Contract sprayers and large farms treat terraces, orchards and flooded fields where a tractor can't go. They need a folding multirotor spraying drone with a 40 L tank. Two people lift it off a trailer, spread it, fill it from cans and fly it all day, changing batteries between flights. Spreading, folding and battery changes take no tools and leave no loose parts. The tank comes out for cleaning. The drone follows planned routes and must sense the ground and obstacles. It meets mud, dust, water-based spray mix and washing down, at 0 to 45 °C.

The maker is a light-metal and plastics firm. It can't mould solid sections thicker than about 6.5 mm and has no carbon-filled plastics.

| Target | Value |
|---|---|
| Volume | 30,000 a year |
| Payload | 40 L, 40 kg |
| Mass with battery, tank empty | at most 58 kg |
| Spread, over everything | at most 3.5 × 3.2 m |
| Folded, over everything | at most 2.0 × 1.6 × 1.1 m high |
| Time in the air, starting full | at least 6 min |
| Spray rate | at least 12 L/min |
| Filler mouth | at least 90 mm |
| One motor stopped, tank full | controlled descent |
| Hard landing, tank full | 2 g on two feet |
| Trailer ride | 1 g in any direction |
| Hand force to spread or fold | at most 120 N |
| Factory cost, with battery | aim 6,000 euros |

**Design reasoning**

**What the drone must lift**

At the limits it takes off at 58 + 40 = 98 kg. I size the drive for 103 kg, which leaves 5% for mud and growth. Gusts and climbing call for about twice the weight in thrust.

**Design decisions**

1. **Eight rotors in four stacked pairs.** Four single rotors are cheaper, but one stopped motor takes away a whole corner. Eight rotors side by side in a ring would fit 3.2 m with discs of about 0.89 m but hover on rather more power. They need twice as many arms, hinges and latches, which the cost aim rules out. Stacked pairs keep four arms. Discs of 1,372 mm on centres 1,430 mm apart lengthwise leave about 40 mm in plan between the lower front and rear tips, as the rotor axes lean 8°, and the rear pods sit 104 mm higher.

2. **Direct drive.** A reducer would allow smaller motors but adds eight gearboxes to seal and grease. A bought 100 × 33 mm stator with its magnet ring gives 10 N·m steadily and 19 N·m at peak. Hover at 103 kg takes an estimated 8.6 N·m at 1,520 rpm. An arm's two rotors give 460 N at full power, so four arms give 1,840 N, twice the 903 N of a full 92 kg drone and 1.8 times the weight at 103 kg. Two 6805 bearings carry a hollow 25 mm shaft.

3. **Moulded folding blades.** Carbon blades are stiffer, but the product needs 480,000 blades a year. I choose PA6-GF30 with a flat neck about 29 × 6 mm, inside the moulding limit. At 2,050 rpm a blade of about 0.2 kg, centred 0.3 m out, pulls 0.2 × 215² × 0.3 = 2.8 kN. Across the pivot hole about 137 mm² remains, so the mean stress is 20 MPa; the peak at the hole's edge, warm and wet, must be worked out. A 12 mm steel sleeve takes the pull in both the motor bell and the clamp plate. The blade is coned 2° to spare the neck from bending.

4. **Arms that pass each other when folded.** Upright hinges would leave the folded front and rear tubes 104 mm apart in height, with hinge roots and latches between them. Leaning each hinge 8° makes the front arm dip and the rear arm rise, which gives about 184 mm where they pass amidships. The tubes are bought carbon, 49.8 mm outside and 45.8 inside. At the end of the root the bending is 460 × 0.612 = 282 N·m, or 82 MPa. Aluminium of that section would add about 0.9 kg over four arms.

5. **An over-centre latch on each arm.** A screwed collar is cheaper but slow, and can be left half tight. Here a lever pulls broad stop faces together. Full thrust puts 460 × 0.807 = 371 N·m on the joint. The latch pulls at mid-height, 31 mm below the upper edge of the stop faces, and the hinge pin's lower end 62 mm below it. With an estimated 3.5 and 4.6 kN they give 3.5 × 31 + 4.6 × 62 = 394 N·m, just 6% over. The pin's cast bores see 150 MPa, near A380's yield of about 160, so the castings must be strengthened there. Twelve conical washers keep up the latch's 3.5 kN. A proximity sensor reports an open arm.

6. **Two cast end frames joined by two extruded tubes.** A welded frame would need its hinge bores machined after welding; one casting would need a die about 0.75 m long. Each end frame is two A380 shells. Dowels align the hinge lugs of the halves, and 26 × 38 mm side tubes join the ends.

7. **The tank in the middle, the battery behind it.** The liquid lies close to the middle of the four rotors, so trim changes little as it empties. The battery behind balances the nose. The tank is blown HDPE with a 3.5 mm wall and a filler neck of 101 mm bore, wide enough to pour into from cans. It stands on three load sensors. Two pull pins keep it down.

8. **Spinning discs instead of nozzles.** Nozzles clog, and their drop size changes with flow. A 76 mm disc at 12,000 rpm flings 6 L/min with 0.1 kg/s × 1,257 rad/s × 0.038² = 0.18 N·m, against 0.2 rated. Each disc hangs under a rear pod on a fixed tube through the lower motor's shaft, and hose and leads run inside that tube. Two sealed magnetic-drive pumps feed them. Their vane tips run at 20.7 m/s, which gives roughly ½ρu² = 2.1 bar.

9. **One 52.2 V, 30 Ah battery.** It holds 1,566 Wh. It slides down between four guides, its floating plug enters a socket on the rear frame's power board, and two turn buttons hold it. Four short signal pins in the plug carry the reports of the battery's board to the flight control. Each motor takes 77 A at peak through its own 80 A fuse.

10. **Leads inside the arms.** Each arm tube holds two supply pairs and two screened signal cables in a slow coil, which folding draws out. The rear tubes also carry the spray hoses.

**How each family is made**

- Die-cast A380: end frames, arm roots, motor bells, bases and mounts, blade clamps, leg brackets, controller and module cases. They need draft and even walls; bores and threads are machined afterwards. One mount half serves all eight motors, which spreads its die over 240,000 castings a year.
- Injection-moulded: blades, fans, shrouds, stalks, pump parts, nose, battery housing and guides. They need thin walls, draft and rounded inside corners.
- Blow-moulded: the tank, through its filler neck. Threaded rings and feet are welded on.
- Extruded, or bent from tube: side tubes, latch barrels, landing hoops.
- Turned, headed, investment-cast or metal-injection-moulded steel: shafts, pins, latch levers, cam seats.
- Die-cut: gaskets and cell foam.
- Bought: motor electromagnetics, bearings, carbon tubes, cells, radars, cameras, load sensors, valves, pump and atomizer motors, screws.

**Order of assembly**

1. Join the lower frame shells and side tubes; add sensors, valves, power board and looms. Close the upper shells and fit the battery guides.
2. Build each motor on its mount half with its controller. Clamp two on each arm.
3. Slide the arms over their looms; fit pins and latches.
4. Fit the landing gear, then the nose tray, boards and cover.
5. Connect the controllers; fit shrouds, fans, blades and atomizers. Close the rear hatch.
6. Lower in the tank, pin it, connect its plug and hoses, and drop in the battery.

For cleaning, two pins, one plug and two hoses free the tank. The strainer unscrews from the front of the outlet.

**Check against the brief**

| Target | Verdict |
|---|---|
| 30,000 a year | Met in the choice of processes |
| 40 L, 40 kg | Lift met; capacity to be tested by filling |
| Mass 58 kg | Met: 52 kg |
| Spread 3.5 × 3.2 m | Met: 3.10 × 2.83 m |
| Folded 2.0 × 1.6 × 1.1 m | Met: about 1.74 × 1.44 × 0.93 m, blades as they lie while the arms fold |
| 6 min | To be tested: 1,566 Wh / 12.5 kW = 7.5 min to empty, 6 min on 80% |
| 12 L/min | To be tested; the liquid alone takes 0.18 of the atomizer motors' 0.2 N·m, so drag must be worked out |
| Filler 90 mm | Met: 101 mm |
| One motor stopped | To be tested, marginal: with the opposite pair eased, the partner and four others need 10.2 to 10.3 N·m, against 10 steady; an equal quarter would take 226 N of its 230 |
| 2 g landing | To be tested: 900 N at the inner end of a foot, 142 mm from the leg's lower bend, puts up to 156 MPa in the tube |
| 1 g on the trailer | To be worked out and tested: only friction keeps the folded arms in their catches |
| Hand force 120 N | To be tested; the latch lever is estimated at 80 to 90 N |
| 6,000 euros | Not costed; moulded blades, four arms and shared motor parts serve it; quotes are still needed |
| Two people, all day | To be tested: 52 / 2 = 26 kg each; the number of batteries must be worked out |
| No tools or loose parts | Met: levers, blades and turn buttons stay on |
| Ground and obstacles | To be tested: two radars, two binocular cameras |
| Mud, dust, washing, 0 to 45 °C | Not shown: the bearings need seals, the motors and cells tests hot and cold |

**Weak spots still open**

- With one motor out and a full tank, equal shares would leave almost nothing for control, and the partner would run well above its steady torque, which it stands only briefly. The flight control therefore eases the diagonally opposite pair too: with 150 N on each of these two arms, the others carry (903 − 300) / 2 = 302 N each, of the 460 N they can give. Against the 126 N a rotor gives in hover at 103 kg, that still asks 8.6 × 150 / 126 = 10.2 N·m of the partner and 10.3 of the four rotors on the other arms, all over their steady 10. So the motors' heating must be tested over a whole descent.
- Warm, wet blades may twist out of control at an estimated 2,480 rpm. Full thrust needs 2,050, but an unloaded motor would reach 48 × 52.2 = 2,506 at the nominal voltage, and more on a fresh charge, so the controllers cap the speed at 2,100 rpm, 15% below the danger.
- All eight motors at peak draw 616 A. The battery cuts out after 10 s above 330 A. When the battery's board has reported more than that for 6 s, the flight control brings the total down to 320 A within 2 s. Hover takes 240 A, so the drone stays up, but hard climbs with a full tank are shortened. The flight control's program isn't in the model yet.
- One battery feeds everything; its failure ends the flight. Its board reports a weak or hot cell through the plug's signal pins, and the flight control then lands at once; whether the warning comes early enough must be tested with aged cells. A sudden failure still brings the drone down. Planned routes therefore stay within 10 m of the ground and 10 m/s, from which it falls for √(2 × 10 / 9.81) = 1.4 s and lands about 14 m on over level ground, and they keep 30 m clear of people, the crew included. The buyer must agree to these limits, or the battery be split in two.
- The nose is drained, not sealed, so its boards need a coating, which the model doesn't have yet.

To the buyer: besides the open points above, two tests hold up the release. The thrust sharing after a motor stops must be proved with a full tank, and the battery's warnings must be shown to leave time to land.

design.py (build123d, millimetres) builds the pieces and their assembly, and ends with product, the parts list, where each made piece names the folder of its shop programs. Its other words: bodies: what moves as one, the first standing still; joins: how the copies of a body hold; joints: a tree, each at 0 in the pose drawn; stops: copies that meet at the end of a range; followers: pushed along until they touch; springs: their two ends; order: each copy with the way it comes from, and how far; show: about six seconds of the product at work; bends: pressed aside as the other moves; carries: the load of its use; yearly: how many are made in a year; spec: the ratings, loads, sizes and flows of such a product; drives: what moves each axis; tools: tool points with their payload; balances: it walks, flies, swims or balances; harnesses: wires and cables with their ends, holds and runs, cut to length; tolerances: datums, sizes and fits that matter, by piece. Part 1 of 5:

FILE: design.py
"""Folding coaxial eight-rotor spraying drone with a 40 L tank. The nose points to -y."""
import math
from collections import defaultdict, namedtuple
from functools import cache

from build123d import *


X, Y, Z = Vector(1, 0, 0), Vector(0, 1, 0), Vector(0, 0, 1)
BOTH = (1, -1)
ALONG_X = Plane.YZ  # sketches in (y, z), heights in x
ALONG_Y = Plane.XZ  # sketches in (x, z), heights in -y
PITCH = {2.5: 0.45, 3: 0.5, 4: 0.7, 5: 0.8, 6: 1, 8: 1, 12: 1, 16: 1}  # M8, M12 and M16 are fine threads
SHUT_OFF, GATE_RECESS = 3, 0.6  # mouldings: the lean of edges where steel shuts on steel, and the depth of a gate's flat

# Arms, on the +x side. roll: the rotor axis round the tube; lean: the hinge axis round the tube, so that
# a front arm dips under the rear one as it folds and a rear arm rises; aft: the side of the pivot.
Arm = namedtuple("Arm", "name hub sweep length roll lean aft fold link blades stow catch_y")
FRONT = Arm("front", (857, -715, 490), -34.5, 807, 8, -8, 1, 121, 17.5, 92, 33, -110)
REAR = Arm("rear", (817, 715, 594), 31.5, 731, -8, 8, -1, 118, 68, 96, 174, 186)
TUBE_D, TUBE_BORE, TUBE_SEAT = 49.8, 45.8, 50
TUBE_FROM, TUBE_TO = 50, -64  # from the stop face; to the rotor axis

# Arm root and latch: x along the arm from the stop face, y toward the pivot
ROOT_BLOCK, ROOT_HALF_W, ROOT_HALF_H = 72, 30, 31
ROOT_STEP, ROOT_LENGTH, ROOT_R, ROOT_END_R = 135, 195, 28.5, 27.2
ROOT_SCREW_X = 61
PIVOT_Y, PIN_D, PIN_PLAY = 39, 12, 0.07  # at full thrust the latch pulls 3.5 kN and the pin's lower end 4.6 kN: 150 MPa round its bores
KNUCKLE_D, KNUCKLE_HALF, FRICTION_T, LUG_OUT, LUG_D, LINK_LUG_D = 25, 21, 1, 40, 27, 23
LUG_IN = KNUCKLE_HALF + FRICTION_T
GUSSET_X, GUSSET_T = 36, 6  # ribs from the knuckle to the block
NOTCH_W, NOTCH_X, NOTCH_Y = 14.287, 13, 23.5  # milled beside the knuckle, for the lugs
LINK_AT, LEVER_AT = (-14, -43), (60, -47)
LINK_LENGTH, LINK_SLANT = math.dist(LINK_AT, LEVER_AT), math.degrees(math.atan2(LEVER_AT[1] - LINK_AT[1], LEVER_AT[0] - LINK_AT[0]))
CAM_R, CAM_AT = 8, (-8.7, -1.2)  # 11 degrees past the rod's line
SEAT_T, SEAT_LIP, SEAT_SCREWS, FORK_TIP = 3, 1.5, [(-28, 7.8), (-28, -7.8)], -5  # from the lever's pin
# Twelve conical washers, nested in twos, pull the shut latch with 3.5 kN
SPRING_D, SPRING_BORE, SPRING_T, SPRING_NEST, SPRING_SETS = 11, 5.3, 1.2, 2, 6
SPRING_H, SPRING_TRAVEL, PIN_FLAT = 15.95, (-0.4, 1.5), 4.5
LEVER_LENGTH, LEVER_HALF, LEVER_WALL, ROD_SLOT, SPRING_SLOT = 165, 12, 2, 7, 12.4
BARREL_D, BARREL_HALF, BARREL_TONGUE = 18, 21.7, (22, 12)
ROD_FROM, ROD_STEP, ROD_TO, ROD_FLATS = 9, LINK_LENGTH - PIN_FLAT + SPRING_TRAVEL[0], 102, (27, 34)  # from the link's pin
GRIP_FROM, GRIP_SCREW_X = 122, 145
LATCH_OPEN, LATCH_STOP, LINK_OPEN = 59, 69, 17
DETECTOR_AT = (-20, -19)  # across and up on the stop face

# Pod: x outward along the arm, z along the rotor shaft, from the tube's axis
DECK_Z, DECK_T, DECK_END, DECK_HALF = 26, 3, -176, 52
PAN_R, PAN_TOP = 47, 48
CLAMP_BOSSES = [(-168, 30.5), (-86, 30.5), (62, 28)]
CLAMP_RIBS, CLAMP_RIB_W, CLAMP_GAP, CLAMP_SQUEEZE = [(-172, -163), (-91, -81, -71)], 6, 1, 0.04  # the saddles on the tube
LOCATOR_X, DECK_RIB = -86, (51, 9)
PHASE_HOLE, LEAD_OUT_Z, POD_TIE = (0, 33), 51, (-55, 7)
BASE_SCREWS = [(24 * a, 24 * b) for a in BOTH for b in BOTH]
SHROUD_R, SHROUD_END_R, SHROUD_BELT, SHROUD_HALF, SHROUD_WALL = 81, 59.5, 28, 70, 2
SHROUD_SCREW = (-16, 46, 40)

# Motor 10033
STATOR_D, STATOR_BORE, STATOR_Z, STATOR_H = 100, 44, 62, 33
SLOTS, POLES = 24, 28
BEARING_BORE, BEARING_D, BEARING_W = 25, 37, 7  # bearing 6805
BEARING_SEAT, PLASTIC_PRESS = BEARING_D - 0.015, 0.04  # light fits: shoulders, flats and clips take the loads
BEARING_Z = (54, 89)
TOWER_TOP = BEARING_Z[1] + BEARING_W
RING_D, RING_BORE, RING_Z = 111, 105, (60, 102)
HUB_TOP, RIM_TOP, SPIGOT_Z, POST_WEB_TOP = 116, 105, 98, 112.6
SHAFT_BORE, SHAFT_END, SHAFT_FLANGE = 20.5, 50.5, (28, 2)
SHAFT_TIGHT = 0.04  # in the bell
CIRCLIP_T, CIRCLIP_GROOVE, CIRCLIP_SLOT = 1.2, 23.9, 1.3  # DIN 471 25 x 1.2
FAN_R, FAN_Z, FAN_VANES = 64, 108, 24

# Propeller
BLADE_Z, BLADE_PIVOT, BLADE_ROOT_T, BLADE_EYE_D, BLADE_WASHER_T, POST_D = 128, 38, 12, 30, 1.5, 19
BLADE_FOLD, BLADE_STOW = 108, 90  # the blade's neck meets the clamp
POST_TOP = BLADE_Z - BLADE_ROOT_T / 2 - BLADE_WASHER_T
SLEEVE_D, SLEEVE_L, SLEEVE_Z = 12, 24, 115  # the blade's pivot, let into post and clamp
WAVE_Z, WAVE_GAP = 2 * BLADE_Z - POST_TOP, 0.8
WAVE_D, WAVE_BORE, WAVE_T, WAVES = 18, 12.2, 0.2, 3  # wave spring washer for a 12 mm shaft
CLAMP_Z, CLAMP_T = WAVE_Z + WAVE_GAP, 5
# From the pivot: leading edge, trailing edge, thickness, pitch angle, fullness (0 an aerofoil, 1 an ellipse, more toward an oblong).
# The shop moulds no more than 6.5 mm solid, so the neck is flat and wide
BLADE_ROWS = [(0, 14.4, -14.4, 5.5, 0, 3), (15, 14.4, -14.4, 5.6, 0, 3), (36, 16, -17.5, 5.9, 3, 2.5), (62, 19, -25, 5.9, 12, 1.4),
              (95, 23, -36, 6.1, 20, 0.9), (135, 27, -49, 6.6, 21, 0.5), (190, 28, -51, 6.4, 19, 0.2), (270, 26, -46, 6.2, 16, 0),
              (370, 23, -39, 6.2, 13, 0), (470, 20, -32, 6.1, 11, 0), (570, 17, -26, 5.2, 9, 0), (648, 13, -23, 3.2, 8, 0)]
# At full thrust (2050 rpm) a blade pulls 2.8 kN, 25 MPa in its neck; it would diverge at 3200 rpm, or 2480 warm and wet.
CONED = Rot(0, -2, 0)  # the blade rises along the sum of its lift and pull, which spares the neck from bending

# Speed controller: about the middle of its board's underside, x along the arm, z toward the tube
ESC_GAP = 1  # it hangs on its own half of the mount and clears the other by so much, so that the clamp can close
ESC_AT, ESC_SIZE, ESC_WALL = (-103, 52.5, ESC_GAP / 2), (142, 2 * DECK_Z - ESC_GAP), 2
ESC_RIM, ESC_FLOOR, ESC_BACK, ESC_FIN, ESC_COVER = 15, -3.6, -5.5, -10, -11.6
ESC_FINS, ESC_NOSE_X, ESC_LAMP_Z = range(-69, 31, 6), 34, 3
ESC_SCREWS, ESC_SCREW_Y = [(-148, 1), (-95, 1), (-148, -1)], 45  # in the pod's frame: x, and 1 through its own deck
ESC_BOARD, ESC_BOARD_SCREWS, ESC_COVER_SCREWS, PAD_T = (136, 45), [(-63, 17), (-63, -17)], [(60, 29), (60, -29)], 1
ESC_PAD_X, ESC_SOCKET = (10, 47), (68.7, -12, 6)
TERMINAL_X, TERMINAL_PITCH, TERMINAL_Z, TERMINAL_D, LUG_T = 54, 9, -3, 6, 1.2
TERMINALS = {net: (TERMINAL_X, (2 - k) * TERMINAL_PITCH) for k, net in enumerate(("U", "V", "W", "VBAT", "GND"))}

# Atomizer, in the pod's frame
SPINDLE_D, SPINDLE_BORE, SPINDLE_THREAD, SPINDLE_Z, SPINDLE_GROOVE = 19.05, 13, 16, (36, 194), (180, 184, 17)
SPINDLE_WAIST = (PAN_TOP + 1.5, 121, 17)  # 1.75 clear of the turning shaft
STALK = [(17, -192, 4), (-20, -190, 6), (-84, -278, 10), (-102, -318, 3), (-34, -321, 6), (17, -222, 10)]
STALK_HALF, STALK_WALL, STALK_TOP, STALK_STEP = 18, 2, -147, -165
STALK_SLOTS = [(-50, -231, 54, 70), (-93, -298, 66, 22)]  # in the inboard edge: x, z, slant and length
STALK_PEG = (166, 6)  # keeps the stalk from turning on its spindle
STALK_SCREWS = [(-17, -199), (10, -213), (-70, -276), (-28, -291)]
SPINNER_X, SPINNER_Z, SPINNER_D, SPINNER_H = -84, -372, 45, 48
SPINNER_SCREW_Z, SPINNER_SEAT = (10, 36), 25.5
HOOD_D, HOOD_T, HOOD_H, FEED_R, FEED_Z, DISC_D, DISC_Z = 80, 2, 7, 31, 4, 76, -12
HOOD_SCREW_R, GALLERY_D, GALLERY_Z, HUB_HOLE, DISC_HUB_Z, JETS = 18, 24, -5, 11.4, -5.5, 8
FEED_THREAD, FEED_BORE, DUCT_W, JET_D = 8, 5, 8.4, 2.4

# Frame: two shells at each end, joined by sloping side tubes
SHELL_H, SHELL_T, SHELL_WALL = 30, 2.5, 2.5
FLOOR_DOUBLER = 0.8  # under the power board and the rear radar
SHELL_TOP = SHELL_H + SHELL_T
SIDE_X, SIDE_W, SIDE_H, SIDE_WEB, SIDE_FLANGE = 175, 26, 38, 4, 5
SIDE_Y, SIDE_GRIP, SIDE_SCREW = (-168, 250), 36, 22  # middles of the two clamped lengths
CABLE_HOLE, NOSE_HOLE_X = 36, 88
LUG_PLATE = [(-1, 22, 0), (8, 36, 2), (2, 50, 3), (-26, 54, 0), (-34, 40, 0), (-42, -40, 0), (-14, -53, 3), (-1, -40, 3)]
LUG_DOUBLER = [(0, -32), (0, 40), (-26, 40), (-34, 26), (-34, -32)]  # inside the plates, between the lugs
FRONT_POSTS, REAR_POSTS = [(116, -294), (100, -206)], [(116, 318), (112, 422)]
DOWEL_D, DOWEL_L = 6.5, 8  # sleeves in the posts beside the hinges bring the halves' lugs in line
DOWEL_PLAY, DOWEL_POSITION = 0.05, 0.08  # H7/d7 in each half takes up the scatter of the seats, whose axes keep to this zone
SADDLE_BRIDGE, SADDLE_H = 10, 6  # saddles for cable ties: the screw's seat and the heading
SADDLES = {"front arm": ((112, 336, 587), -30), "rear arm": ((116, 375, 573), -60),
           "front": ((NOSE_HOLE_X, -264, 472), -90), "front hinge": ((176, -228, 467), 95), "under": ((164, -162, FRONT.hub[2] - SHELL_TOP), -90)}
CATCH_T, CATCH_SCREW, CATCH_JAW, CATCH_HALF, BUMPER_X = 16, 13, 30.2, 34.6, 6
HATCH_Y, HATCH_WINDOW, HATCH_T, HATCH_SCREWS = 371, (248, 82), 2.5, [(80 * a, 371 + 47 * b) for a in BOTH for b in BOTH]
HATCH_GAP, HATCH_GASKET_T, HATCH_STOP_D = 1.4, 2, 6
HOSE_SLOT, LEAD_HOLE, TANK_LEAD_AT, SENSOR_LEAD_X = (167, 305), (160, -222), (-40, -210), 68
# The side feet stand 100 behind the liquid's centre. The cups are slotted, across at the sides and along in front, for the tank's scatter and growth.
FRONT_SENSOR_Y, SIDE_SENSOR, SENSOR_SCREW, SENSOR_DROP = -228, (SIDE_X, 90), 16, 30
CUP_SIZE, CUP_SLOT, CUP_DEPTH, TANK_PIN_D, TANK_PIN_Z = (29.6, 23), (22.6, 18.6), 11, 5, 6
SENSOR_REACH = SIDE_SENSOR[0] - SIDE_X + SIDE_W / 2 + 5

# Landing gear
LEG_D, LEG_WALL, LEG_BEND, LEG_LEAN, LEG_RAKE = 28.575, 1.5, 70, 5.8, 8
FOOT_X, FOOT_Y, ARCH = 224, (-364, 462), (170, 300, 70)  # the arch starts, tops out and rises so far
LEG_SOCKET = (14, 62)  # the socket's floor and mouth under the frame
LEG_BOLT_Z, LEG_BOLT_SEAT = -50, 17.35
BRACKET_SCREWS, BRACKET_DEPTH = [(-46, 22), (-18, 50)], 34
CROSSBAR_D, CROSSBAR_WALL, CROSSBAR_Z = 19.05, 1.5, 263
TEE_SCREWS, TEE_CLAMP_WALL, TEE_FLANGE_T = [(-23, 27), (-19, -27), (-50, 17)], 2.5, 4
TEE_FLANGE = [(-8, 33), (-27, 33, 4), (-42, 23, 8), (-57, 22, 3), (-57, -13, 1), (-40, -14, 8), (-23, -33, 4), (-8, -33)]

# Tank: facets as (a point, the outward normal), mirrored across x = 0
TANK_SEAM_Y, TANK_WALL, TANK_EDGE_R, TANK_BLEND, TANK_DRAFT = 20, 3.5, 14, 6, 0.02
TANK_FLOOR_Z, TANK_TOP_Z = 282, 720
TANK_CHIN = ((0, TANK_SEAM_Y, 540), (0, -TANK_DRAFT, -1))
TANK_LEDGE = ((211, TANK_SEAM_Y, 594), (0.38, -TANK_DRAFT, -1))
HIP_RISE = 0.42  # leaves room for the side load sensors
TANK_HIP = (TANK_LEDGE[0], (0.38, HIP_RISE, -1))
TANK_RECESS = ((0, -176, 440), (0, -0.85, -0.53))
TANK_SHOULDER = [*[(at, (nx, way * TANK_DRAFT, nz)) for way in BOTH for at, nx, nz in (
                     ((0, TANK_SEAM_Y, TANK_TOP_Z), 0, 1), ((213, TANK_SEAM_Y, 0), 1, 0), ((213, TANK_SEAM_Y, 676), 0.75, 0.66))],
                 TANK_CHIN, (TANK_CHIN[0], (0, HIP_RISE, -1)), TANK_LEDGE, TANK_HIP,
                 ((0, 144, 0), (0, 1, 0)), ((213, 100, 0), (0.65, 0.76, 0)),
                 ((0, -72, 718), (0, -0.25, 0.97)), ((0, -205, 684), (0, -0.52, 0.85)), ((0, -270, 0), (0, -1, 0)),
                 ((75, -270, 0), (0.76, -0.65, 0)), ((75, -268, 644), (0.5, -0.5, 0.7))]
TANK_BELLY = [*[(at, (nx, way * TANK_DRAFT, nz)) for way in BOTH for at, nx, nz in (
                  ((148, TANK_SEAM_Y, 580), 1, -0.01), ((0, TANK_SEAM_Y, TANK_FLOOR_Z), 0, -1), ((45, TANK_SEAM_Y, TANK_FLOOR_Z), 0.12, -1))],
              ((0, 0, 630), (0, 0, 1)), ((0, 141, 0), (0, 1, 0)), ((0, -190, 0), (0, -1, 0)),
              ((120, -190, 0), (0.76, -0.65, 0)), ((0, -190, 440), TANK_RECESS[1])]
TANK_GROOVE = [((0, 0, 707), (0, 0, -1)), ((36, 0, 707), (0.8, 0, -0.6)), ((0, 0, 800), (0, 0, 1)), ((0, 300, 0), (0, 1, 0)), ((0, -300, 0), (0, -1, 0))]
TANK_CHANNEL = [(TANK_RECESS[0], (0, 0.85, 0.53)), ((48, -176, 440), (0.7, 0.6, 0.37)), ((0, -260, 440), TANK_RECESS[1]),
                ((0, -230, 490), (0, -0.53, 0.85)), ((0, -50, 220), (0, 0.53, -0.85))]
FOOT_FLANGE, FOOT_PEG, FOOT_H, FRONT_FOOT_H = (42, 3), 18, 25, 16  # 150 N on a foot bend the tank's wall with 4 MPa
WELD_BOSS_H, TANK_FITTING_SCREW = 7, 34
FILLER_AT, FILLER_TILT, FILLER_D, FILLER_H, FILLER_PITCH = (133, TANK_SEAM_Y, 712), 10, 116, 38, 3
NECK_COLLAR = (130, 12, 7)  # across, high, and its edge's radius
NECK_D, FILLER_RING_H, FILLER_THREAD = 108, 19, 11.5
CAP_D, CAP_H, CAP_WALL = 130, 20, 3
VENT_D, VENT_BORE = 8, 4
PORT_D, PORT_PITCH, PORT_BORE, PORT_THREAD, GASKET_T, GASKET_SQUEEZE = 36, 1.5, 30, 10, 1.6, 0.4
PORT_MINOR = 34.4
STRAINER_COLLAR, STRAINER_D, TEE_WALL = (28.7, 3), 23, 2
PUMP_Z, TEE_REACH, TEE_RISE = 232, 40, 32
PUMP_D, PUMP_LENGTH, PUMP_OUTLET_Z, PUMP_SCREW_R, PUMP_DRIVE_L = 54, 44, 32, 30, 62
IMPELLER_D, VANE_R = 45, (8, 22)

# Nose
NOSE_WALL, NOSE_EDGE_R, NOSE_BROW_R, NOSE_TOP = 2.4, 14, 9, 615
NOSE = [((0, -480, 440), (0, -1, 0.06)), ((72, -480, 440), (0.22, -1, 0.06)), ((146, -464, 440), (1, -0.34, 0.03)),
        ((189, -300, 526), (1, 0, 0.03)), ((188, -190, 556), (0.74, -0.14, 0.66)), ((0, -185, 598), (0, -0.2, 1)),
        ((0, -100, 0), (0, 1, 0)), ((0, 0, 380), (0, 0, -1))]
NOSE_VALLEY = [((0, -270, 574), (0, 0.23, -1)), ((72, -270, 574), (0.14, 0.23, -1)), ((0, 0, 760), (0, 0, 1)),
               ((300, 0, 0), (1, 0, 0)), ((0, -600, 0), (0, -1, 0)), ((0, -40, 0), (0, 1, 0))]
PEDESTAL_Z, RADAR_Y = 578, -358
PEDESTAL = [((0, 0, PEDESTAL_Z), (0, 0, 1)), ((0, -432, 556), (0, -1, 0.2)), ((80, -420, 556), (1, 0.14, 0.2)), ((0, -284, 556), (0, 1, 0.2)), ((0, 0, 480), (0, 0, -1))]
NOSE_RIM = [(-560, 442), (-462, 442), (-316, 530), (-60, 530)]
NOSE_NOTCH = (62, 76, 448)  # over the lower binocular: half its top, half its mouth, its height
EYE_X, EYE_Z, EYE_D, BEZEL_D = 65, 558, 14, 21
LAMP_AT, LAMP_TILT, LAMP_SIZE, LAMP_H, LENS_X, LENS_D = (107, 512), 10, (60, 29), 6, 16, 17
COVER_SCREW = (77, -286)
TRAY = [(115, -215, 8), (115, -296, 10), (136, -334, 4), (158, -346, 6), (128, -456, 14), (70, -469, 30)]
TRAY_Z, TRAY_WALL = (438, 500), 2.4
TRAY_SCREWS = [(56, -288), (98, -234)]
AERIAL_AT, AERIAL_Z, SIDE_AERIAL_AT = (106, -436), 404, (138, -204)
CAMERA_AT = (0, -452, 378)
CAMERA_LEAD, CAMERA_LEAD_HOLE = (-16, -448), 11
SIGHT_Y, SIGHT_SCREW_X, GIMBAL_SCREW_X = -446, 32, 48
RADAR_D, RADAR_BASE_H, RADAR_H, RADAR_SCREW_R = 118, 28, 150, 32
RADAR_FLOOR, RADAR_FOOT_D, RADAR_KEEPERS = 2.5, 78, [(20, 8), (-20, 8)]  # two screws keep the module in its base
REAR_RADAR_Y = 378
MAST_AT, MAST_H, MAST_SCREW = (156, 323), 52, 11

# Boards
BOARD_T, HEAVY_BOARD_T, BOARD_HOLE, SIGNAL_PINS = 1.6, 3.2, 3.2, [(4.7 * a, 2.5 * b) for a in BOTH for b in BOTH]
PLUG_PINS = [(14, 0, 8), (-14, 0, 8), *[(*at, 1.2) for at in SIGNAL_PINS]]  # the battery's supply and its reports
HUB_BOARD, HUB_AT, HUB_SCREWS = (220, 110), (0, -378, 452), [(x * a, y) for a in BOTH for x, y in ((103, 48), (70, -49))]
MODULE_BOARD, MODULE_X, MODULE_Y, MODULE_GAP, MODULE_SCREWS = (50, 44), (-64, 0, 64), -2, 6, [(20, 17), (-20, -17)]
MODULE_H, HEADER_AT, HEADER_SIZE = 16, (7, -17), (30.5, 5)
POWER_BOARD, POWER_AT, POWER_SCREWS = (120, 104), (0, 370, 582), [(24 * side, y) for side in BOTH for y in (-46, 0, 46)]
PLUG_Y, PLUG_SIZE, PLUG_FACE, PLUG_GAP, SOCKET_SCREWS = 342, (50, 22), 640, 1.5, [(0, 7.5), (0, -7.5)]

# Battery
BATTERY_Y, BATTERY_Z, CASE_SIZE, CASE_H, CASE_WALL = 226, 652, (250, 144), 228, 2.5
CASE_COVE = 1.3  # the radius of the inside corners of case and lid
LID_SIZE, LID_DECK, LID_H, LID_GAP = (280, 148), 52, 92, 76
LID_CHAMFER = ((LID_SIZE[0] / 2 - 24, 0, LID_H), (0.85, 0, 0.53))
LID_SCREWS = [(130.5 * a, 57 * b) for a in BOTH for b in BOTH]  # for a 250 mm driver along the case
CELLS, CELL_SIZE, CELL_PITCH, TAB_Y, TAB_W, TAB_H = 14, (14, 130, 214), 16.5, 35, 8, 8
CELL_LINK, CELL_POST_H = (19.05, 25, 3), 6.35
CELL_PAD, CELL_PAD_T, CELL_SPACER_T = (200, 120), 10, 3.5  # foam round each cell takes up its scatter and 8% of swelling
CARRIER_T, CARRIER_SCREWS = 2, [(116 * a, 53 * b) for a in BOTH for b in BOTH]
SINK_X, SINK_T, SINK_FINS, SINK_SCREWS, SWITCH_H = (-99, -49), 6, range(83, 119, 7), [(-89, 80), (-59, 80)], 2.3
GAUGE_Y = -56
HANDLE_SCREW_X, GUIDE_Y, GUIDE_SCREWS = 66, 250, (165, 185)
GUIDE_RIB, CASE_DRAFT, LOWER_GUIDE_H = (14, 5, 125), 0.55, 14
TURN_BUTTON_X, TURN_BUTTON_T, TURN_BUTTON_W, TURN_BUTTON_PLAY, LATCH_SLEEVE = 153, 3.8, 12, 0.3, 5


# ---------------------------------------------------------------- sketches and features

def inset(corners, by, least=0.3):
    """A polygon of (x, y[, radius]) corners, moved inward; round corners keep the least radius."""
    points = [Vector(*c[:2]) for c in corners]
    turn = math.copysign(1, sum(a.cross(b).Z for a, b in zip(points, points[1:] + points[:1])))
    moved = []
    for k, (corner, point) in enumerate(zip(corners, points)):
        a, b = (point - points[k - 1]).normalized(), (points[(k + 1) % len(points)] - point).normalized()
        at = point + Z.cross(a + b) * (turn * by / (1 + a.dot(b)))
        radius = max(corner[2] - by * math.copysign(1, turn * a.cross(b).Z), least) if corner[2:] and corner[2] else 0
        moved.append((at.X, at.Y, radius))
    return moved


def outline(corners):
    """The face inside a polygon of (x, y[, radius]) corners."""
    face = Face(Wire.make_polygon([c[:2] for c in corners]))
    for x, y, *radius in corners:
        if radius and radius[0]:
            face = face.fillet_2d(radius[0], [min(face.vertices(), key=lambda v: math.hypot(v.X - x, v.Y - y))])
    return face


def oblong(width, height, radius=0, at=(0, 0)):
    return [(at[0] + a * width / 2, at[1] + b * height / 2, radius) for a, b in ((1, 1), (-1, 1), (-1, -1), (1, -1))]


def both_sides(corners):
    return [*corners, *[(-c[0], *c[1:]) for c in reversed(corners)]]


def circle_of(radius, count, start=0):
    return [(radius * math.cos(a), radius * math.sin(a)) for a in (math.radians(start + 360 * k / count) for k in range(count))]


def pad(corners, start, end, draft=0, on=Plane.XY):
    """An extrusion that has the given outline at start and narrows by the draft toward end."""
    first = Pos(0, 0, start) * outline(corners)
    if not draft:
        return on * Solid.extrude(first, Z * (end - start))
    last = Pos(0, 0, end) * outline(inset(corners, abs(end - start) * math.tan(math.radians(draft))))
    return on * Solid.make_loft([first.outer_wire(), last.outer_wire()], ruled=True)


def rounded(shape, toward, radius):
    """The shape with the edges of its farthest face rounded."""
    return shape.fillet(radius, max(shape.faces(), key=lambda face: face.center().dot(toward)).edges())


def inside_corners(part, level, across=Z):
    """The edges at which walls, ribs and bosses rise from the flat faces at that level."""
    flats = [face for face in part.faces().filter_by(Plane((0, 0, 0), z_dir=across)) if abs(face.center().dot(across) - level) < 0.01]
    return ShapeList(edge for face in flats for edge in face.edges() for point, aside in [(edge @ 0.5 + face.normal_at() * 0.1, across.cross(edge % 0.5) * 0.2)]
                     if part.solid().is_inside(point + aside) or part.solid().is_inside(point - aside))


def boss(d, start, end, at=(0, 0), draft=0, on=Plane.XY):
    """A cylinder that is d across at start and narrows by the draft toward end."""
    length, base = abs(end - start), Plane((*at, start), z_dir=Z * (end - start))
    if not draft:
        return on * Solid.make_cylinder(d / 2, length, base)
    return on * Solid.make_cone(d / 2, d / 2 - length * math.tan(math.radians(draft)), length, base)


def cored(d, mouth, end, at=(0, 0), on=Plane.XY):
    """A moulded hole that is d across at its end and opens toward its mouth."""
    return boss(d, end, mouth, at, -0.6, on)


def block(xs, ys, zs):
    return Solid.make_box(*(abs(b - a) for a, b in (xs, ys, zs)), Plane((min(xs), min(ys), min(zs))))


def turned(corners, on=Plane.XY):
    """A revolve of (radius, height[, corner radius]) corners."""
    return on * Solid.revolve(Plane.XZ * outline(corners), 360, Axis.Z)


def around(shape, count, start=0):
    return [Rot(0, 0, start + 360 * k / count) * shape for k in range(count)]


def faceted(facets, radius, wall=0):
    """The body behind all the facets and their mirror images, with rounded edges; with wall, the room inside it."""
    core = block((-900, 900), (-900, 900), (-300, 1200))
    for (x, y, z), (nx, ny, nz) in facets:
        for side in BOTH if nx else (1,):
            normal = Vector(side * nx, ny, nz).normalized()
            core = core.split(Plane(Vector(side * x, y, z) - normal * radius, z_dir=normal), Keep.BOTTOM)
    return core.offset_3d([], radius - wall, kind=Kind.ARC)


def on_facet(facet, point, along, off=0):
    """Where a line meets a facet, or the plane that lies off outside it."""
    normal = Vector(facet[1]).normalized()
    return Vector(point) + along * (((Vector(facet[0]) - Vector(point)).dot(normal) + off) / along.dot(normal))


def join(*shapes):
    add(list(shapes))


def cut(*shapes):
    add(list(shapes), mode=Mode.SUBTRACT)


def spot(frame, *point):
    return (frame * Pos(*point)).position


def way(frame, direction):
    return spot(frame, direction) - frame.position


def facing(at, out):
    return Plane(at, z_dir=out).location


# A machined hole. kind: drill, tap, ream (with a lead-in), sink (the lead-in alone), or flat for a flat-bottomed drill or spot face.
Bore = namedtuple("Bore", "at along d depth kind", defaults=["drill"])
LEAD_IN = 0.6


def pilot(bore):
    """Diameter and depth of the drill that goes in first."""
    if bore.kind == "tap":
        return round(bore.d - PITCH[bore.d], 2), bore.depth + 2 * PITCH[bore.d]
    return (round(bore.d - 0.2, 1), bore.depth + 0.5) if bore.kind in ("ream", "sink") else (bore.d, bore.depth)


def machined(blank, bores):
    def room(bore):
        d, depth = pilot(bore)
        tip = 0 if bore.kind == "flat" else 0.3 * d
        step = [(bore.d / 2, bore.depth), (d / 2, bore.depth)] if d < bore.d else []
        mouth = [(bore.d / 2 + LEAD_IN, -1), (bore.d / 2 + LEAD_IN, 0), (bore.d / 2, LEAD_IN)] if bore.kind in ("ream", "sink") else [(bore.d / 2, -1)]
        return turned([(0, -1), *mouth, *step, (d / 2, depth), (0, depth + tip)], Plane(bore.at, z_dir=bore.along))

    with BuildPart() as piece:
        add(blank)
        cut(*map(room, bores))
    return piece.part


# ---------------------------------------------------------------- frames of reference

def arm_frame(arm, side=1):
    """Upright, on the tube's axis at the stop face, x along the arm."""
    x, y, z = arm.hub
    return Pos(side * x, y, z) * Rot(0, 0, 90 + side * (arm.sweep - 90)) * Pos(-arm.length, 0, 0)


def hinge_frame(arm, side=1):
    return arm_frame(arm, side) * Rot(arm.lean * arm.aft * side, 0, 0)


def root_frame(arm, side=1):
    """The hinge's frame, turned over where that brings the pivot to +y."""
    return hinge_frame(arm, side) * Rot(90 - 90 * arm.aft * side, 0, 0)


def pod_frame(arm, side=1):
    return arm_frame(arm, side) * Pos(arm.length, 0, 0) * Rot(arm.roll * side, 0, 0)


def catch_centre(arm):
    """Where the folded arm's axis passes its catch."""
    folded = root_frame(arm) * Pos(0, PIVOT_Y) * Rot(0, 0, arm.fold) * Pos(0, -PIVOT_Y)
    return on_facet(((0, arm.catch_y, 0), Y), folded.position, way(folded, X))


SIDE_RISE = REAR.hub[2] - FRONT.hub[2]
SIDE_SLOPE = math.atan2(SIDE_RISE, SIDE_Y[1] - SIDE_Y[0])
SIDE_SPAN = SIDE_RISE / math.sin(SIDE_SLOPE)


def side_frame(side=1):
    """On a side tube's axis in the middle of its front grip, y along the tube."""
    return Pos(side * SIDE_X, SIDE_Y[0], FRONT.hub[2]) * Rot(math.degrees(SIDE_SLOPE), 0, 0)


def side_z(y):
    return FRONT.hub[2] + (y - SIDE_Y[0]) * math.tan(SIDE_SLOPE)


def hoop_frame(side=1):
    return Pos(side * FOOT_X, 0, LEG_D / 2) * Rot(0, -side * LEG_LEAN, 0)


def leg_frame(arm, side, z):
    """On a leg's axis at height z: z up the leg, y toward the middle of the body."""
    foot = hoop_frame(side) * Pos(0, FOOT_Y[arm is REAR], 0) * Rot(0, 0, 90 - 90 * arm.aft) * Rot(-LEG_RAKE, 0, 0)
    return foot * Pos(0, 0, (z - foot.position.Z) / way(foot, Z).Z)


def bracket_frame(arm, side):
    return leg_frame(arm, side, arm.hub[2] - SHELL_TOP)


FILLER = Pos(FILLER_AT) * Rot(0, FILLER_TILT, 0)
CHIN_FOOT = Plane(on_facet(TANK_CHIN, (0, FRONT_SENSOR_Y, 0), Z), x_dir=-Y, z_dir=-Z).location
OUTLET = Pos(0, TANK_SEAM_Y, PUMP_Z)
BATTERY = Pos(0, BATTERY_Y, BATTERY_Z)
FRONT_RADAR = Pos(0, RADAR_Y, PEDESTAL_Z)
REAR_RADAR = Pos(0, REAR_RADAR_Y, REAR.hub[2] - SHELL_TOP) * Rot(0, 180, 0)
RADAR_SCREWS = circle_of(RADAR_SCREW_R, 3, 90)


def lamp_frame(side):
    """On the nose's cheek, z outward."""
    at, (nx, ny, nz) = on_facet(NOSE[1], (LAMP_AT[0], 0, LAMP_AT[1]), Y), NOSE[1][1]
    normal = Vector(side * nx, ny, nz)
    return Plane((side * at.X, at.Y, at.Z), x_dir=Z.cross(normal), z_dir=normal).location * Rot(0, 0, side * LAMP_TILT)


# ---------------------------------------------------------------- motors and propellers

def gate_flat(radius, z):
    """A flat on a round rim, where the gate is trimmed."""
    return pad(oblong(2, 10, at=(radius - 0.95, 0)), z, z + 3, 0.6)


def gate_recess(radius, z):
    """A flat sunk in a round wall, so that the gate's vestige stays under its surface."""
    return pad(oblong(4, 30, at=(radius - GATE_RECESS + 2, 0)), z, z + 40, -0.6)


@cache
def motor_base_casting():
    low, high = BEARING_Z[0] + BEARING_W - 0.4, BEARING_Z[1] + 0.4
    with BuildPart() as base:
        add(turned([(18.1, PAN_TOP), (44, PAN_TOP), (43.8, PAN_TOP + 3), (23.8, PAN_TOP + 3, 1.5), (23.6, STATOR_Z + 0.4), (22.9, STATOR_Z + 0.4),
                    (22.4, TOWER_TOP), (18.2, TOWER_TOP), (17.9, high), (17.5, high), (16.8, low), (17.7, low)]))
        join(*[boss(11, PAN_TOP + 2, PAN_TOP + 8, at, 3) for at in BASE_SCREWS], gate_flat(44, PAN_TOP))
        cut(*[boss(15, PAN_TOP + 4, PAN_TOP - 1, at, 5) for at in circle_of(PHASE_HOLE[1], 4)])  # cooling air and phase leads
    return base.part


MOTOR_BASE_BORES = [Bore((*at, PAN_TOP), Z, 5, 10, "tap") for at in BASE_SCREWS]


def make_motor_base():
    with BuildPart() as base:
        add(motor_base_casting())
        cut(turned(oblong(6, 40, at=(STATOR_BORE / 2 + 3 - 0.02, STATOR_Z + 20))))  # stator seat, with its bond line
        cut(boss(BEARING_SEAT, PAN_TOP, BEARING_Z[0] + BEARING_W), boss(BEARING_SEAT, BEARING_Z[1], TOWER_TOP))  # 6805 seats
    return machined(base.part, MOTOR_BASE_BORES)


@cache
def motor_bell_casting():
    under = RING_Z[1]
    with BuildPart() as bell:
        add(turned([(12.1, TOWER_TOP), (14.2, TOWER_TOP), (14.3, SPIGOT_Z), (17.8, SPIGOT_Z), (18, under), (17.6, HUB_TOP), (12.2, HUB_TOP), (11.8, under)]))
        add(turned([(50, SPIGOT_Z), (52.8, SPIGOT_Z), (53, under), (RING_D / 2, under), (55.3, RIM_TOP), (50, RIM_TOP), (49.8, under)]))
        join(gate_flat(RING_D / 2, under), *around(pad(oblong(36, 8, at=(34, 0)), under, RIM_TOP, 3), 6), *[rib for start in (60, 120) for rib in around(pad(oblong(26, 4, at=(29, 0)), under, 110, 2), 2, start)])
        join(*[web for side in BOTH for web in around(pad(oblong(20, 6, at=(24.5, side * 6.4)), under, POST_WEB_TOP, 1.5), 2)])  # carry the blades' pull to the hub
        for at in circle_of(BLADE_PIVOT, 2):
            join(boss(POST_D, under, POST_TOP, at, 1))
            cut(boss(4.6, POST_TOP, under, at, 1), boss(SLEEVE_D - 1, POST_TOP, SLEEVE_Z + 0.5, at, 3))
    return bell.part


SLEEVE_SEATS = [Bore((*at, POST_TOP), -Z, SLEEVE_D, POST_TOP - SLEEVE_Z, "flat") for at in circle_of(BLADE_PIVOT, 2)]
MOTOR_BELL_BORES = [Bore((*at, SLEEVE_Z), -Z, 6, SLEEVE_Z - RING_Z[1] + 2, "tap") for at in circle_of(BLADE_PIVOT, 2)]


def make_motor_bell():
    with BuildPart() as bell:
        add(motor_bell_casting())
        cut(boss(BEARING_BORE - SHAFT_TIGHT, TOWER_TOP, HUB_TOP))
        cut(turned(oblong(6, 6, at=(RING_BORE / 2 + 3 - 0.02, RING_Z[1] - 3))))  # spigot for the magnet ring, with its bond line
    return machined(bell.part, SLEEVE_SEATS + MOTOR_BELL_BORES)


def make_motor_shaft():
    r, groove, top = BEARING_BORE / 2, BEARING_Z[0], HUB_TOP + SHAFT_FLANGE[1]
    with BuildPart() as shaft:
        with BuildSketch(Plane.XZ):
            Polygon((SHAFT_BORE / 2, SHAFT_END), (r - 0.5, SHAFT_END), (r, SHAFT_END + 0.5), (r, groove - CIRCLIP_SLOT), (CIRCLIP_GROOVE / 2, groove - CIRCLIP_SLOT),
                    (CIRCLIP_GROOVE / 2, groove), (r, groove), (r, HUB_TOP), (SHAFT_FLANGE[0] / 2, HUB_TOP), (SHAFT_FLANGE[0] / 2, top), (SHAFT_BORE / 2, top), align=None)
        revolve(axis=Axis.Z)
    return shaft.part


FAN_UNDERSIDE = [(FAN_R, FAN_Z), (26, HUB_TOP - 2), (18, HUB_TOP - 2)]


def make_motor_fan():
    with BuildPart() as fan:
        join(*around(pad(oblong(12, 1.6, at=(57, 0)), FAN_Z + 3, RIM_TOP, 1.5), FAN_VANES, 180 / FAN_VANES))
        cut(turned([(FAN_R + 1, FAN_Z + 1), (26, HUB_TOP - 1), (FAN_R + 1, HUB_TOP)]))
        add(turned([*FAN_UNDERSIDE, (18, HUB_TOP), (26, HUB_TOP), (FAN_R - 0.1, FAN_Z + 2, 1)]))
        with Locations(*[(*at, HUB_TOP) for at in circle_of(BLADE_PIVOT, 2)]):
            Hole(POST_D / 2)  # the bell's posts drive the fan
    return fan.part


@cache
def blade_clamp_casting():
    ear = BLADE_PIVOT + 13
    with BuildPart() as clamp:
        add(pad(both_sides([(ear, -12, 12), (ear, 12, 12), (6, 23, 8)])[:6] + [(-6, -23, 8), (6, -23, 8)], CLAMP_Z, CLAMP_Z + CLAMP_T, 3))
        add(turned([(0, HUB_TOP), (21.6, HUB_TOP), (22, CLAMP_Z), (21.6, CLAMP_Z + 8, 2.5), (0, CLAMP_Z + 8)]))
        cut(turned([(0, HUB_TOP), (19.4, HUB_TOP), (18.6, CLAMP_Z + 5.5, 1.5), (0, CLAMP_Z + 5.5)]))
        cut(*[boss(SLEEVE_D + 0.05, SLEEVE_Z + SLEEVE_L, CLAMP_Z, at, -1) for at in circle_of(BLADE_PIVOT, 2)])  # seats for the blades' sleeves
    return clamp.part


BLADE_CLAMP_BORES = [Bore((*at, CLAMP_Z + CLAMP_T), -Z, 6.4, CLAMP_T) for at in circle_of(BLADE_PIVOT, 2)]
OPEN_BLADE_CLAMP_BORES = [*BLADE_CLAMP_BORES, Bore((0, 0, CLAMP_Z + 8), -Z, 22, 4)]


def make_blade_clamp():
    return machined(blade_clamp_casting(), BLADE_CLAMP_BORES)


def make_open_blade_clamp():
    return machined(blade_clamp_casting(), OPEN_BLADE_CLAMP_BORES)


def blade_section(row, hand):
    """A cambered aerofoil, thickest at a fifth of its chord so that lift hardly twists it; toward the root it fills out."""
    x, lead, trail, thick, angle, full = row
    points, foil = [], max(1 - full, 0)
    for k in range(-8, 9):
        s = (1 - math.cos(math.pi * k / 8.5)) / 2
        half = (1 - foil) * (4 * s * (1 - s)) ** (0.5 / max(full, 1)) / 2 + foil * 1.82 * math.sqrt(s) * (1 - s) ** 2.2
        camber = foil * 1.2 * s * (1 - s) * thick
        points.append((x, hand * (lead + (trail - lead) * s), camber + math.copysign(thick * half + 0.4 * s, k)))
    return Rot(hand * angle, 0, 0) * Wire([Edge.make_spline(points, parameters=list(range(17))), Edge.make_line(points[-1], points[0])])


@cache
def blade_loft(hand):
    return Solid.make_loft([blade_section(row, hand) for row in BLADE_ROWS])


@cache
def blade(hand):
    """hand 1 turns counterclockwise seen from above."""
    r, face = BLADE_EYE_D / 2, BLADE_ROOT_T / 2
    collar = [(r - 0.18, 3.1, 0.5), (8.7, 3.1, 1.2), (8.45, face + 1, 0), (0, face + 1, 0)]
    with BuildPart() as piece:
        add(CONED * turned([*[(radius, -z, blend) for radius, z, blend in reversed(collar)], (r, 0), *collar]))
        add(CONED * blade_loft(hand))
        cut(*[boss(BLADE_EYE_D, up * face, up * BLADE_ROOT_T) for up in BOTH])
        Hole(SLEEVE_D / 2 + 0.1)
    return piece.part


def make_blade_ccw():
    return blade(1)


def make_blade_cw():
    return blade(-1)


# ---------------------------------------------------------------- pods

def mount_room():
    return turned([(0, DECK_Z), (PAN_R - 2.5, DECK_Z), (PAN_R - 3.2, PAN_TOP - DECK_T, 1.5), (0, PAN_TOP - DECK_T)])


@cache
def motor_mount_casting():
    """One of two like halves that clamp the tube and carry a motor each."""
    top, (sx, sy, sz) = DECK_Z + DECK_T, SHROUD_SCREW
    half = [(DECK_END, DECK_HALF, 4), (14, DECK_HALF - 2, 30), (68, 33, 6)]
    with BuildPart() as mount:
        add(pad([*half, *[(x, -y, r) for x, y, r in reversed(half)]], DECK_Z, top, 3))
        add(turned([(0, DECK_Z), (PAN_R, DECK_Z), (PAN_R - 0.7, PAN_TOP, 2), (0, PAN_TOP)]))
        join(pad(oblong(11, 2 * sy + 0.2, 1, (sx, 0)), top - 1, sz + 6, 1))  # pads for the shroud's screws
        cut(mount_room())
        add(turned([(15, PAN_TOP), (BEARING_D / 2 - 0.06, PAN_TOP), (BEARING_D / 2 - 0.2, PAN_TOP + 1.5, 0.5), (15.2, PAN_TOP + 1.5)]))  # centres the motor's base
        join(*[boss(10, DECK_Z, CLAMP_GAP / 2 * (x < 0), (x, side * y), 1) for x, y in CLAMP_BOSSES for side in BOTH])
        for ribs in CLAMP_RIBS:
            join(*[pad(oblong(CLAMP_RIB_W, 2 * CLAMP_BOSSES[0][1], at=(x, 0)), DECK_Z, 4, 1) for x in ribs])
            join(*[pad(oblong(ribs[-1] - ribs[0], 4, at=(sum(ribs) / len(ribs), side * (CLAMP_BOSSES[0][1] - 2))), DECK_Z, 5, 1) for side in BOTH])
        x, y = CLAMP_BOSSES[1]
        join(*[pad(oblong(DECK_RIB[0], 4, 1, (x + DECK_RIB[0] / 2, side * y)), DECK_Z, DECK_Z - DECK_RIB[1], 1.5) for side in BOTH])  # take the thrust to the clamp
        join(boss(10, top - 1, top + 2, (LOCATOR_X, 0), 3), pad(oblong(8, 6, 1, (POD_TIE[0], 0)), DECK_Z, DECK_Z - 9, 3))
        cut(boss(TUBE_D - CLAMP_SQUEEZE, DECK_END, TUBE_TO, on=ALONG_X))
        cut(pad(oblong(62, 48, 6, (-127, 0)), top + 1, DECK_Z - 1, 3))
        cut(*[pad(oblong(8, 5, 1.5, (POD_TIE[0], side * POD_TIE[1])), top + 1, DECK_Z - 1, 3) for side in BOTH])  # for a cable tie
        cut(*[boss(15, PAN_TOP + 1, PAN_TOP - DECK_T - 1, at, 5) for at in circle_of(PHASE_HOLE[1], 4)])
    return mount.part


MOTOR_MOUNT_BORES = [
    *[Bore((x, y, DECK_Z + DECK_T), -Z, 4.5, 30) for x, y in CLAMP_BOSSES],
    *[Bore((x, -y, 0), Z, 4, 14, "tap") for x, y in CLAMP_BOSSES],
    *[Bore((*at, PAN_TOP), -Z, 5.5, 4) for at in BASE_SCREWS],
    *[Bore((x, own * ESC_SCREW_Y, DECK_Z + DECK_T), -Z, 3.4, 4) for x, own in ESC_SCREWS],
    *[Bore((SHROUD_SCREW[0], side * SHROUD_SCREW[1], SHROUD_SCREW[2]), Y * -side, 3, 7.5, "tap") for side in BOTH],
    Bore((LOCATOR_X, 0, DECK_Z + DECK_T + 2), -Z, 4, 8.5, "tap"),
    Bore((0, 0, PAN_TOP), -Z, 16.5, 4)]


def make_motor_mount():
    return machined(motor_mount_casting(), MOTOR_MOUNT_BORES)


def shroud_body(wall=0):
    r, end, half = SHROUD_R - wall, SHROUD_END_R - 1.13 * wall, SHROUD_HALF
    belt = SHROUD_BELT - 0.25 * wall
    with BuildPart() as body:
        add(Rot(0, 0, 90) * turned([(0, -half), (end, -half), (r, -belt, 12 - wall), (r, belt, 12 - wall), (end, half), (0, half)]))
        add(pad(oblong(50 - 2 * wall, 72 - 2 * wall, 6 - wall, (-32, 0)), 0, 68 - wall, 1, ALONG_Y))  # collar round the controllers
        split(bisect_by=Plane.XZ)
    return body.part


def shroud_mouth():
    return pad(oblong(63.4, 66.4, 3.7, (-78, 0)), -1, ESC_AT[1] - ESC_COVER + 0.8, SHUT_OFF, ALONG_Y)


def make_pod_shroud():
    x, y, z = SHROUD_SCREW
    with BuildPart() as shroud:
        join(*[boss(12, SHROUD_R, y, (x, up * z), 1, ALONG_Y) for up in BOTH])
        add(shroud_body(SHROUD_WALL / 2), mode=Mode.INTERSECT)
        add(shroud_body() - shroud_body(SHROUD_WALL))
        cut(shroud_mouth(), *shroud_wells(), *[boss(3.4, y + 3, y - 1, (x, up * z), on=ALONG_Y) for up in BOTH])
    return shroud.part


def shroud_wells():
    x, y, z = SHROUD_SCREW
    return [boss(8.6, SHROUD_R, y + SHROUD_WALL, (x, up * z), 1, ALONG_Y) for up in BOTH]


ESC_PLAN, ESC_WELL = oblong(*ESC_SIZE, 3), oblong(20.4, 46.4, 1, (58.4, 0))
ESC_LUGS = [(x - ESC_AT[0], own * ESC_SIZE[1] / 2) for x, own in ESC_SCREWS]


def esc_bay():
    """The room under the board for its logic; beside it the floor rises to the switches' pad."""
    start, end = ESC_WALL + 0.4 - ESC_SIZE[0] / 2, ESC_PAD_X[0] - 0.5
    return pad(oblong(end - start, ESC_BOARD[1] + 1, 1, ((start + end) / 2, 0)), -PAD_T, ESC_FLOOR, 3)


@cache
def esc_case_casting():
    """A finned tray; the terminals look out through a well in its floor."""
    with BuildPart() as case:
        join(pad(ESC_PLAN, -PAD_T, ESC_RIM, 0.6), pad(ESC_PLAN, -PAD_T, ESC_BACK, 1))
        join(*[pad(oblong(2, ESC_SIZE[1] - 3, at=(x, 0)), ESC_BACK, ESC_FIN, 3) for x in ESC_FINS])
        join(*[pad(oblong(8, 10, 3.5, (x, y - math.copysign(1.5, y))), -PAD_T, ESC_BACK, 2) for x, y in ESC_COVER_SCREWS])
        cut(pad(inset(ESC_PLAN, ESC_WALL), ESC_RIM, -PAD_T, 1), esc_bay(), pad(ESC_WELL, -PAD_T, ESC_BACK, -2))
        cut(pad(oblong(10, 44, at=(ESC_SIZE[0] / 2, 0)), ESC_BACK, TERMINAL_Z + 0.5, 3))  # the leads' way out
        join(*[pad(oblong(7, 7.5, 1.5, (x, y - math.copysign(4.35, y))), ESC_FLOOR, ESC_RIM - 2, 0.6) for x, y in ESC_LUGS])
        join(*[boss(6.5, start, end, at, 2) for at in ESC_BOARD_SCREWS for start, end in ((ESC_FLOOR, 0), (ESC_BACK, ESC_FIN))])
    return case.part


ESC_CASE_BORES = [*[Bore((x, y, ESC_AT[1] - ESC_SCREW_Y), Y * -math.copysign(1, y), 3, 5.8, "tap") for x, y in ESC_LUGS],
                  *[Bore((*at, 0), -Z, 3, 7.2, "tap") for at in ESC_BOARD_SCREWS], *[Bore((*at, ESC_BACK), Z, 3, 5.5, "tap") for at in ESC_COVER_SCREWS],
                  Bore((ESC_SIZE[0] / 2, *ESC_SOCKET[1:]), -X, 7.5, 3), Bore((-ESC_SIZE[0] / 2, 0, ESC_LAMP_Z), X, 5, 3)]


def make_esc_case():
    return machined(esc_case_casting(), ESC_CASE_BORES)


def make_esc_lid():
    """Bonded on with sealant, on the side toward the tube."""
    lip = inset(ESC_PLAN, ESC_WALL + 0.2)
    with BuildPart() as lid:
        add(pad(lip, 0, -1.5, 3))
        cut(pad(inset(lip, 1.2), -1.5, 0, 3))
        add(pad(inset(ESC_PLAN, 0.2), 0, 1.4, 3))
    return lid.part


def make_esc_window():
    """On the case's inboard end; the arm's lamp shines through its peg."""
    with BuildPart() as window:
        with BuildSketch():
            with Locations((3, 0)):
                RectangleRounded(16, ESC_SIZE[1] - 4, 4)
        extrude(amount=3, taper=5)
        cut(pad(oblong(9, 38, 2, (3, 0)), 3, 2, 10))
        add(boss(4.8, 0, -2, draft=2))
    return window.part


ESC_NOSE = [(ESC_NOSE_X, -18, 6), (44, -20, 0), (46, -25.3, 1), (ESC_SIZE[0] / 2, -25.3, 2)]

ESC_NOSE += [(x, -y, r) for x, y, r in reversed(ESC_NOSE)]


def esc_gland_rooms():
    return [rounded(pad(inset(ESC_NOSE, 1.6, 1.2), ESC_BACK, ESC_COVER + 1.5, 2), -Z, 0.8), pad(oblong(8, 44, at=(ESC_SIZE[0] / 2, 0)), ESC_BACK, ESC_COVER + 1.5, SHUT_OFF)]


def make_esc_gland():
    """The terminals' cover. Its rim and the leads are bedded in silicone, which is not drawn"""
    with BuildPart() as cover:
        add(pad(ESC_NOSE, ESC_BACK, ESC_COVER, 2))
        join(*[pad(oblong(8, 9, 3.5, (x, y - math.copysign(1, y))), ESC_BACK, ESC_BACK - 3, 2) for x, y in ESC_COVER_SCREWS])
        cut(*esc_gland_rooms(), *[boss(3.4, ESC_BACK, ESC_BACK - 3, at) for at in ESC_COVER_SCREWS])
    return cover.part


def board(plan, screws=(), holes=(), thickness=BOARD_T):
    with BuildPart() as card:
        with BuildSketch():
            add(outline(plan))
            for x, y, d in [*holes, *[(*at, BOARD_HOLE) for at in screws]]:
                with Locations((x, y)):
                    Circle(d / 2, mode=Mode.SUBTRACT)
        extrude(amount=thickness)
    return card.part


def make_esc_board():
    with BuildPart() as card:
        add(board(oblong(*ESC_BOARD, 2), ESC_BOARD_SCREWS, [(*at, TERMINAL_D + 0.1) for at in TERMINALS.values()]))
        cut(*[pad(oblong(7.8, 16.8, 1.5, at), 0, BOARD_T) for at in ESC_LUGS])
    return card.part


# ---------------------------------------------------------------- atomizers

SPINDLE_BORES = [Bore((0, SPINDLE_D / 2, STALK_PEG[0]), -Y, STALK_PEG[1], SPINDLE_D + 1)]


def make_stalk_spindle():
    """The fixed tube that passes through a rear lower motor's shaft; hose and leads run inside it."""
    r, thread, (start, end) = SPINDLE_D / 2, SPINDLE_THREAD / 2, SPINDLE_Z
    with BuildPart() as spindle:
        with BuildSketch(Plane.XZ):
            Polygon((SPINDLE_BORE / 2, start), (thread - 0.6, start), (thread, start + 0.6), (thread, PAN_TOP), (r, PAN_TOP),
                    *[corner for a, b, d in (SPINDLE_WAIST, SPINDLE_GROOVE) for corner in ((r, a), (d / 2, a), (d / 2, b), (r, b))], (r, end), (SPINDLE_BORE / 2, end), align=None)
        revolve(axis=Axis.Z)
    return machined(spindle.part, SPINDLE_BORES)


def stalk_body(wall=0):
    with BuildPart() as body:
        add(pad(inset(STALK, wall, 2), 0, STALK_HALF - wall, 3, ALONG_Y))
        fillet(body.faces().sort_by(Axis.Y)[0].edges(), wall / 2 if wall else 1.5)
        r = SPINNER_D / 2 + STALK_WALL - wall
        add(Pos(SPINNER_X, 0, SPINNER_Z - wall) * turned([(0, 0), (r, 0), (r, 59, wall / 2), (0, 61)]))
        add(boss(SPINDLE_D, STALK_TOP + 1, -SPINDLE_Z[1] - 2) if wall else boss(27, STALK_TOP, -SPINDLE_Z[1] - 2))
        add(turned([(0, STALK_TOP - 1.2 * wall), (18 - wall, STALK_TOP - 1.2 * wall - 1, wall / 2), (17 - wall, STALK_STEP + 1.2 * wall + 2, wall / 2),
                    (0, STALK_STEP + 1.2 * wall)]))  # collar
        split(bisect_by=Plane.XZ)
    return body.part


def stalk_openings():
    """The stalk's room, and the ways out of it: the spindle's, the hose's, the motor's and the slots."""
    slots = [Pos(x, 0, z) * Rot(0, -slant, 0) * pad(oblong(length, 10), 0, 3.5, 10, ALONG_Y) for x, z, slant, length in STALK_SLOTS]
    return [stalk_body(STALK_WALL), boss(13, -326, -314, (SPINNER_X + 38, 0)), *slots]


def stalk_half(screw_d, screw_depth):
    a, b, groove = SPINDLE_GROOVE
    with BuildPart() as half:
        add(stalk_body())
        join(*[boss(8, SPINNER_D / 2, SPINNER_SEAT, (SPINNER_X, SPINNER_Z + z), 5, ALONG_Y) for z in SPINNER_SCREW_Z])
        cut(*stalk_openings(), *[cored(3.2, SPINNER_SEAT, SPINNER_D / 2 - 1, (SPINNER_X, SPINNER_Z + z), ALONG_Y) for z in SPINNER_SCREW_Z])
        join(*[boss(7, STALK_HALF - 1, 0, at, 1, ALONG_Y) for at in STALK_SCREWS])
        add(turned(oblong(3, b - a - 0.2, at=(groove / 2 + 1.6, -(a + b) / 2))))  # rib in the spindle's groove
        add(boss(STALK_PEG[1] - 0.1, SPINDLE_D / 2 + 1, SPINDLE_BORE / 2 + 0.5, (0, -STALK_PEG[0]), 1, ALONG_Y))
        split(bisect_by=Plane.XZ)
        cut(*[cored(screw_d, 0, screw_depth, at, ALONG_Y) for at in STALK_SCREWS])
    return half.part


def make_stalk_cover():
    return stalk_half(3.2, STALK_HALF)


def make_stalk_shell():
    with BuildPart() as half:
        add(stalk_half(2.2, 14).mirror(Plane.XZ))
    return half.part


def feed_way(wall, start, end, draft):
    """A duct from the nipple to a gallery round the disc's hub."""
    duct = oblong(FEED_R + DUCT_W / 2, DUCT_W, DUCT_W / 2 - 0.2, (FEED_R / 2 + DUCT_W / 4, 0))
    return [boss(GALLERY_D + 2 * wall, start, end, draft=draft), pad(inset(duct, -wall), start, end, draft)]


@cache
def atomizer_hood_moulding():
    r = HOOD_D / 2
    with BuildPart() as hood:
        add(turned([(0, 0), (r - 0.2, 0, 2), (r, -HOOD_H), (r - 1.6, -HOOD_H), (r - 1.8, -HOOD_T), (0, -HOOD_T)]))
        join(boss(FEED_THREAD + 4, 0, FEED_Z, (FEED_R, 0), 2), *feed_way(1.6, -HOOD_T, GALLERY_Z, 2))
        cut(*feed_way(0, GALLERY_Z, -HOOD_T, 2), cored(FEED_THREAD - 1.6, FEED_Z, -HOOD_T, (FEED_R, 0)))
        add(boss(HUB_HOLE + 3, -HOOD_T, GALLERY_Z, draft=2))
        cut(boss(HUB_HOLE, -HOOD_T, GALLERY_Z, draft=-2), boss(HUB_HOLE, -HOOD_T, 0, draft=-2))
        fillet(inside_corners(hood.part, -HOOD_T), 0.7)
        with Locations(*circle_of(HOOD_SCREW_R, 2, 90)):
            Hole(1.7)
    return hood.part


ATOMIZER_HOOD_BORES = [Bore((FEED_R, 0, FEED_Z), -Z, FEED_THREAD, FEED_Z + HOOD_T + 2, "tap")]


def make_feed_plate():
    """Shuts the duct and the gallery."""
    with BuildPart() as plate:
        join(*feed_way(1.5, -1.2, 0, 2))
        add(turned([(GALLERY_D / 2 - 1.1, 0), (GALLERY_D / 2 - 0.1, 0), (GALLERY_D / 2 - 0.2, 0.5), (GALLERY_D / 2 - 1, 0.5)]))  # locates it for welding
        Hole(HUB_HOLE / 2)
        with PolarLocations(9.3, JETS, 180 / JETS):
            Hole(JET_D / 2)
    return plate.part


def make_atomizer_hood():
    return machined(atomizer_hood_moulding(), ATOMIZER_HOOD_BORES)


def flatted_shaft(d, start, end):
    """A shaft with one flat, 0.5 deep."""
    return boss(d, start, end) - block((d / 2 - 0.5, d), (-d, d), (start, end))


def make_atomizer_disc():
    """Vanes fling the liquid against a ring of pins, which break it up."""
    with BuildPart() as disc:
        face = DISC_Z + 2
        add(boss(DISC_D, DISC_Z, face, draft=2))
        add(boss(10, face, DISC_HUB_Z, draft=1))
        join(*around(pad(oblong(21, 1.4, at=(22.5, 0)), face, face + 3, 2), 18), *[boss(2, face, face + 3, at, 2) for at in circle_of(36, 36, 5)])
        cut(flatted_shaft(5 - PLASTIC_PRESS, DISC_Z, 0))
    return disc.part


# ---------------------------------------------------------------- arm hinges

CAM_FACE, SEAT_PARTING = CAM_AT[0] - CAM_R, FORK_TIP - 1  # from the lever's pin


def root_core():
    return turned([(0, 0), (23.4, 0), (22.8, TUBE_FROM + 0.4), (23.3, TUBE_FROM + 0.4), (24.7, ROOT_LENGTH), (0, ROOT_LENGTH)], ALONG_X)


def corner_cores():
    return [boss(4.4, 0, 6, (y, up * z), 2, ALONG_X) for up in BOTH for y, z in ((-22, 26), (-14, 26), (12.5, 26), (20, 26), (23, 17))]


def pivot_core():
    return boss(PIN_D - 0.4, KNUCKLE_HALF + 2, -KNUCKLE_HALF - 2, (0, PIVOT_Y), 0.6)
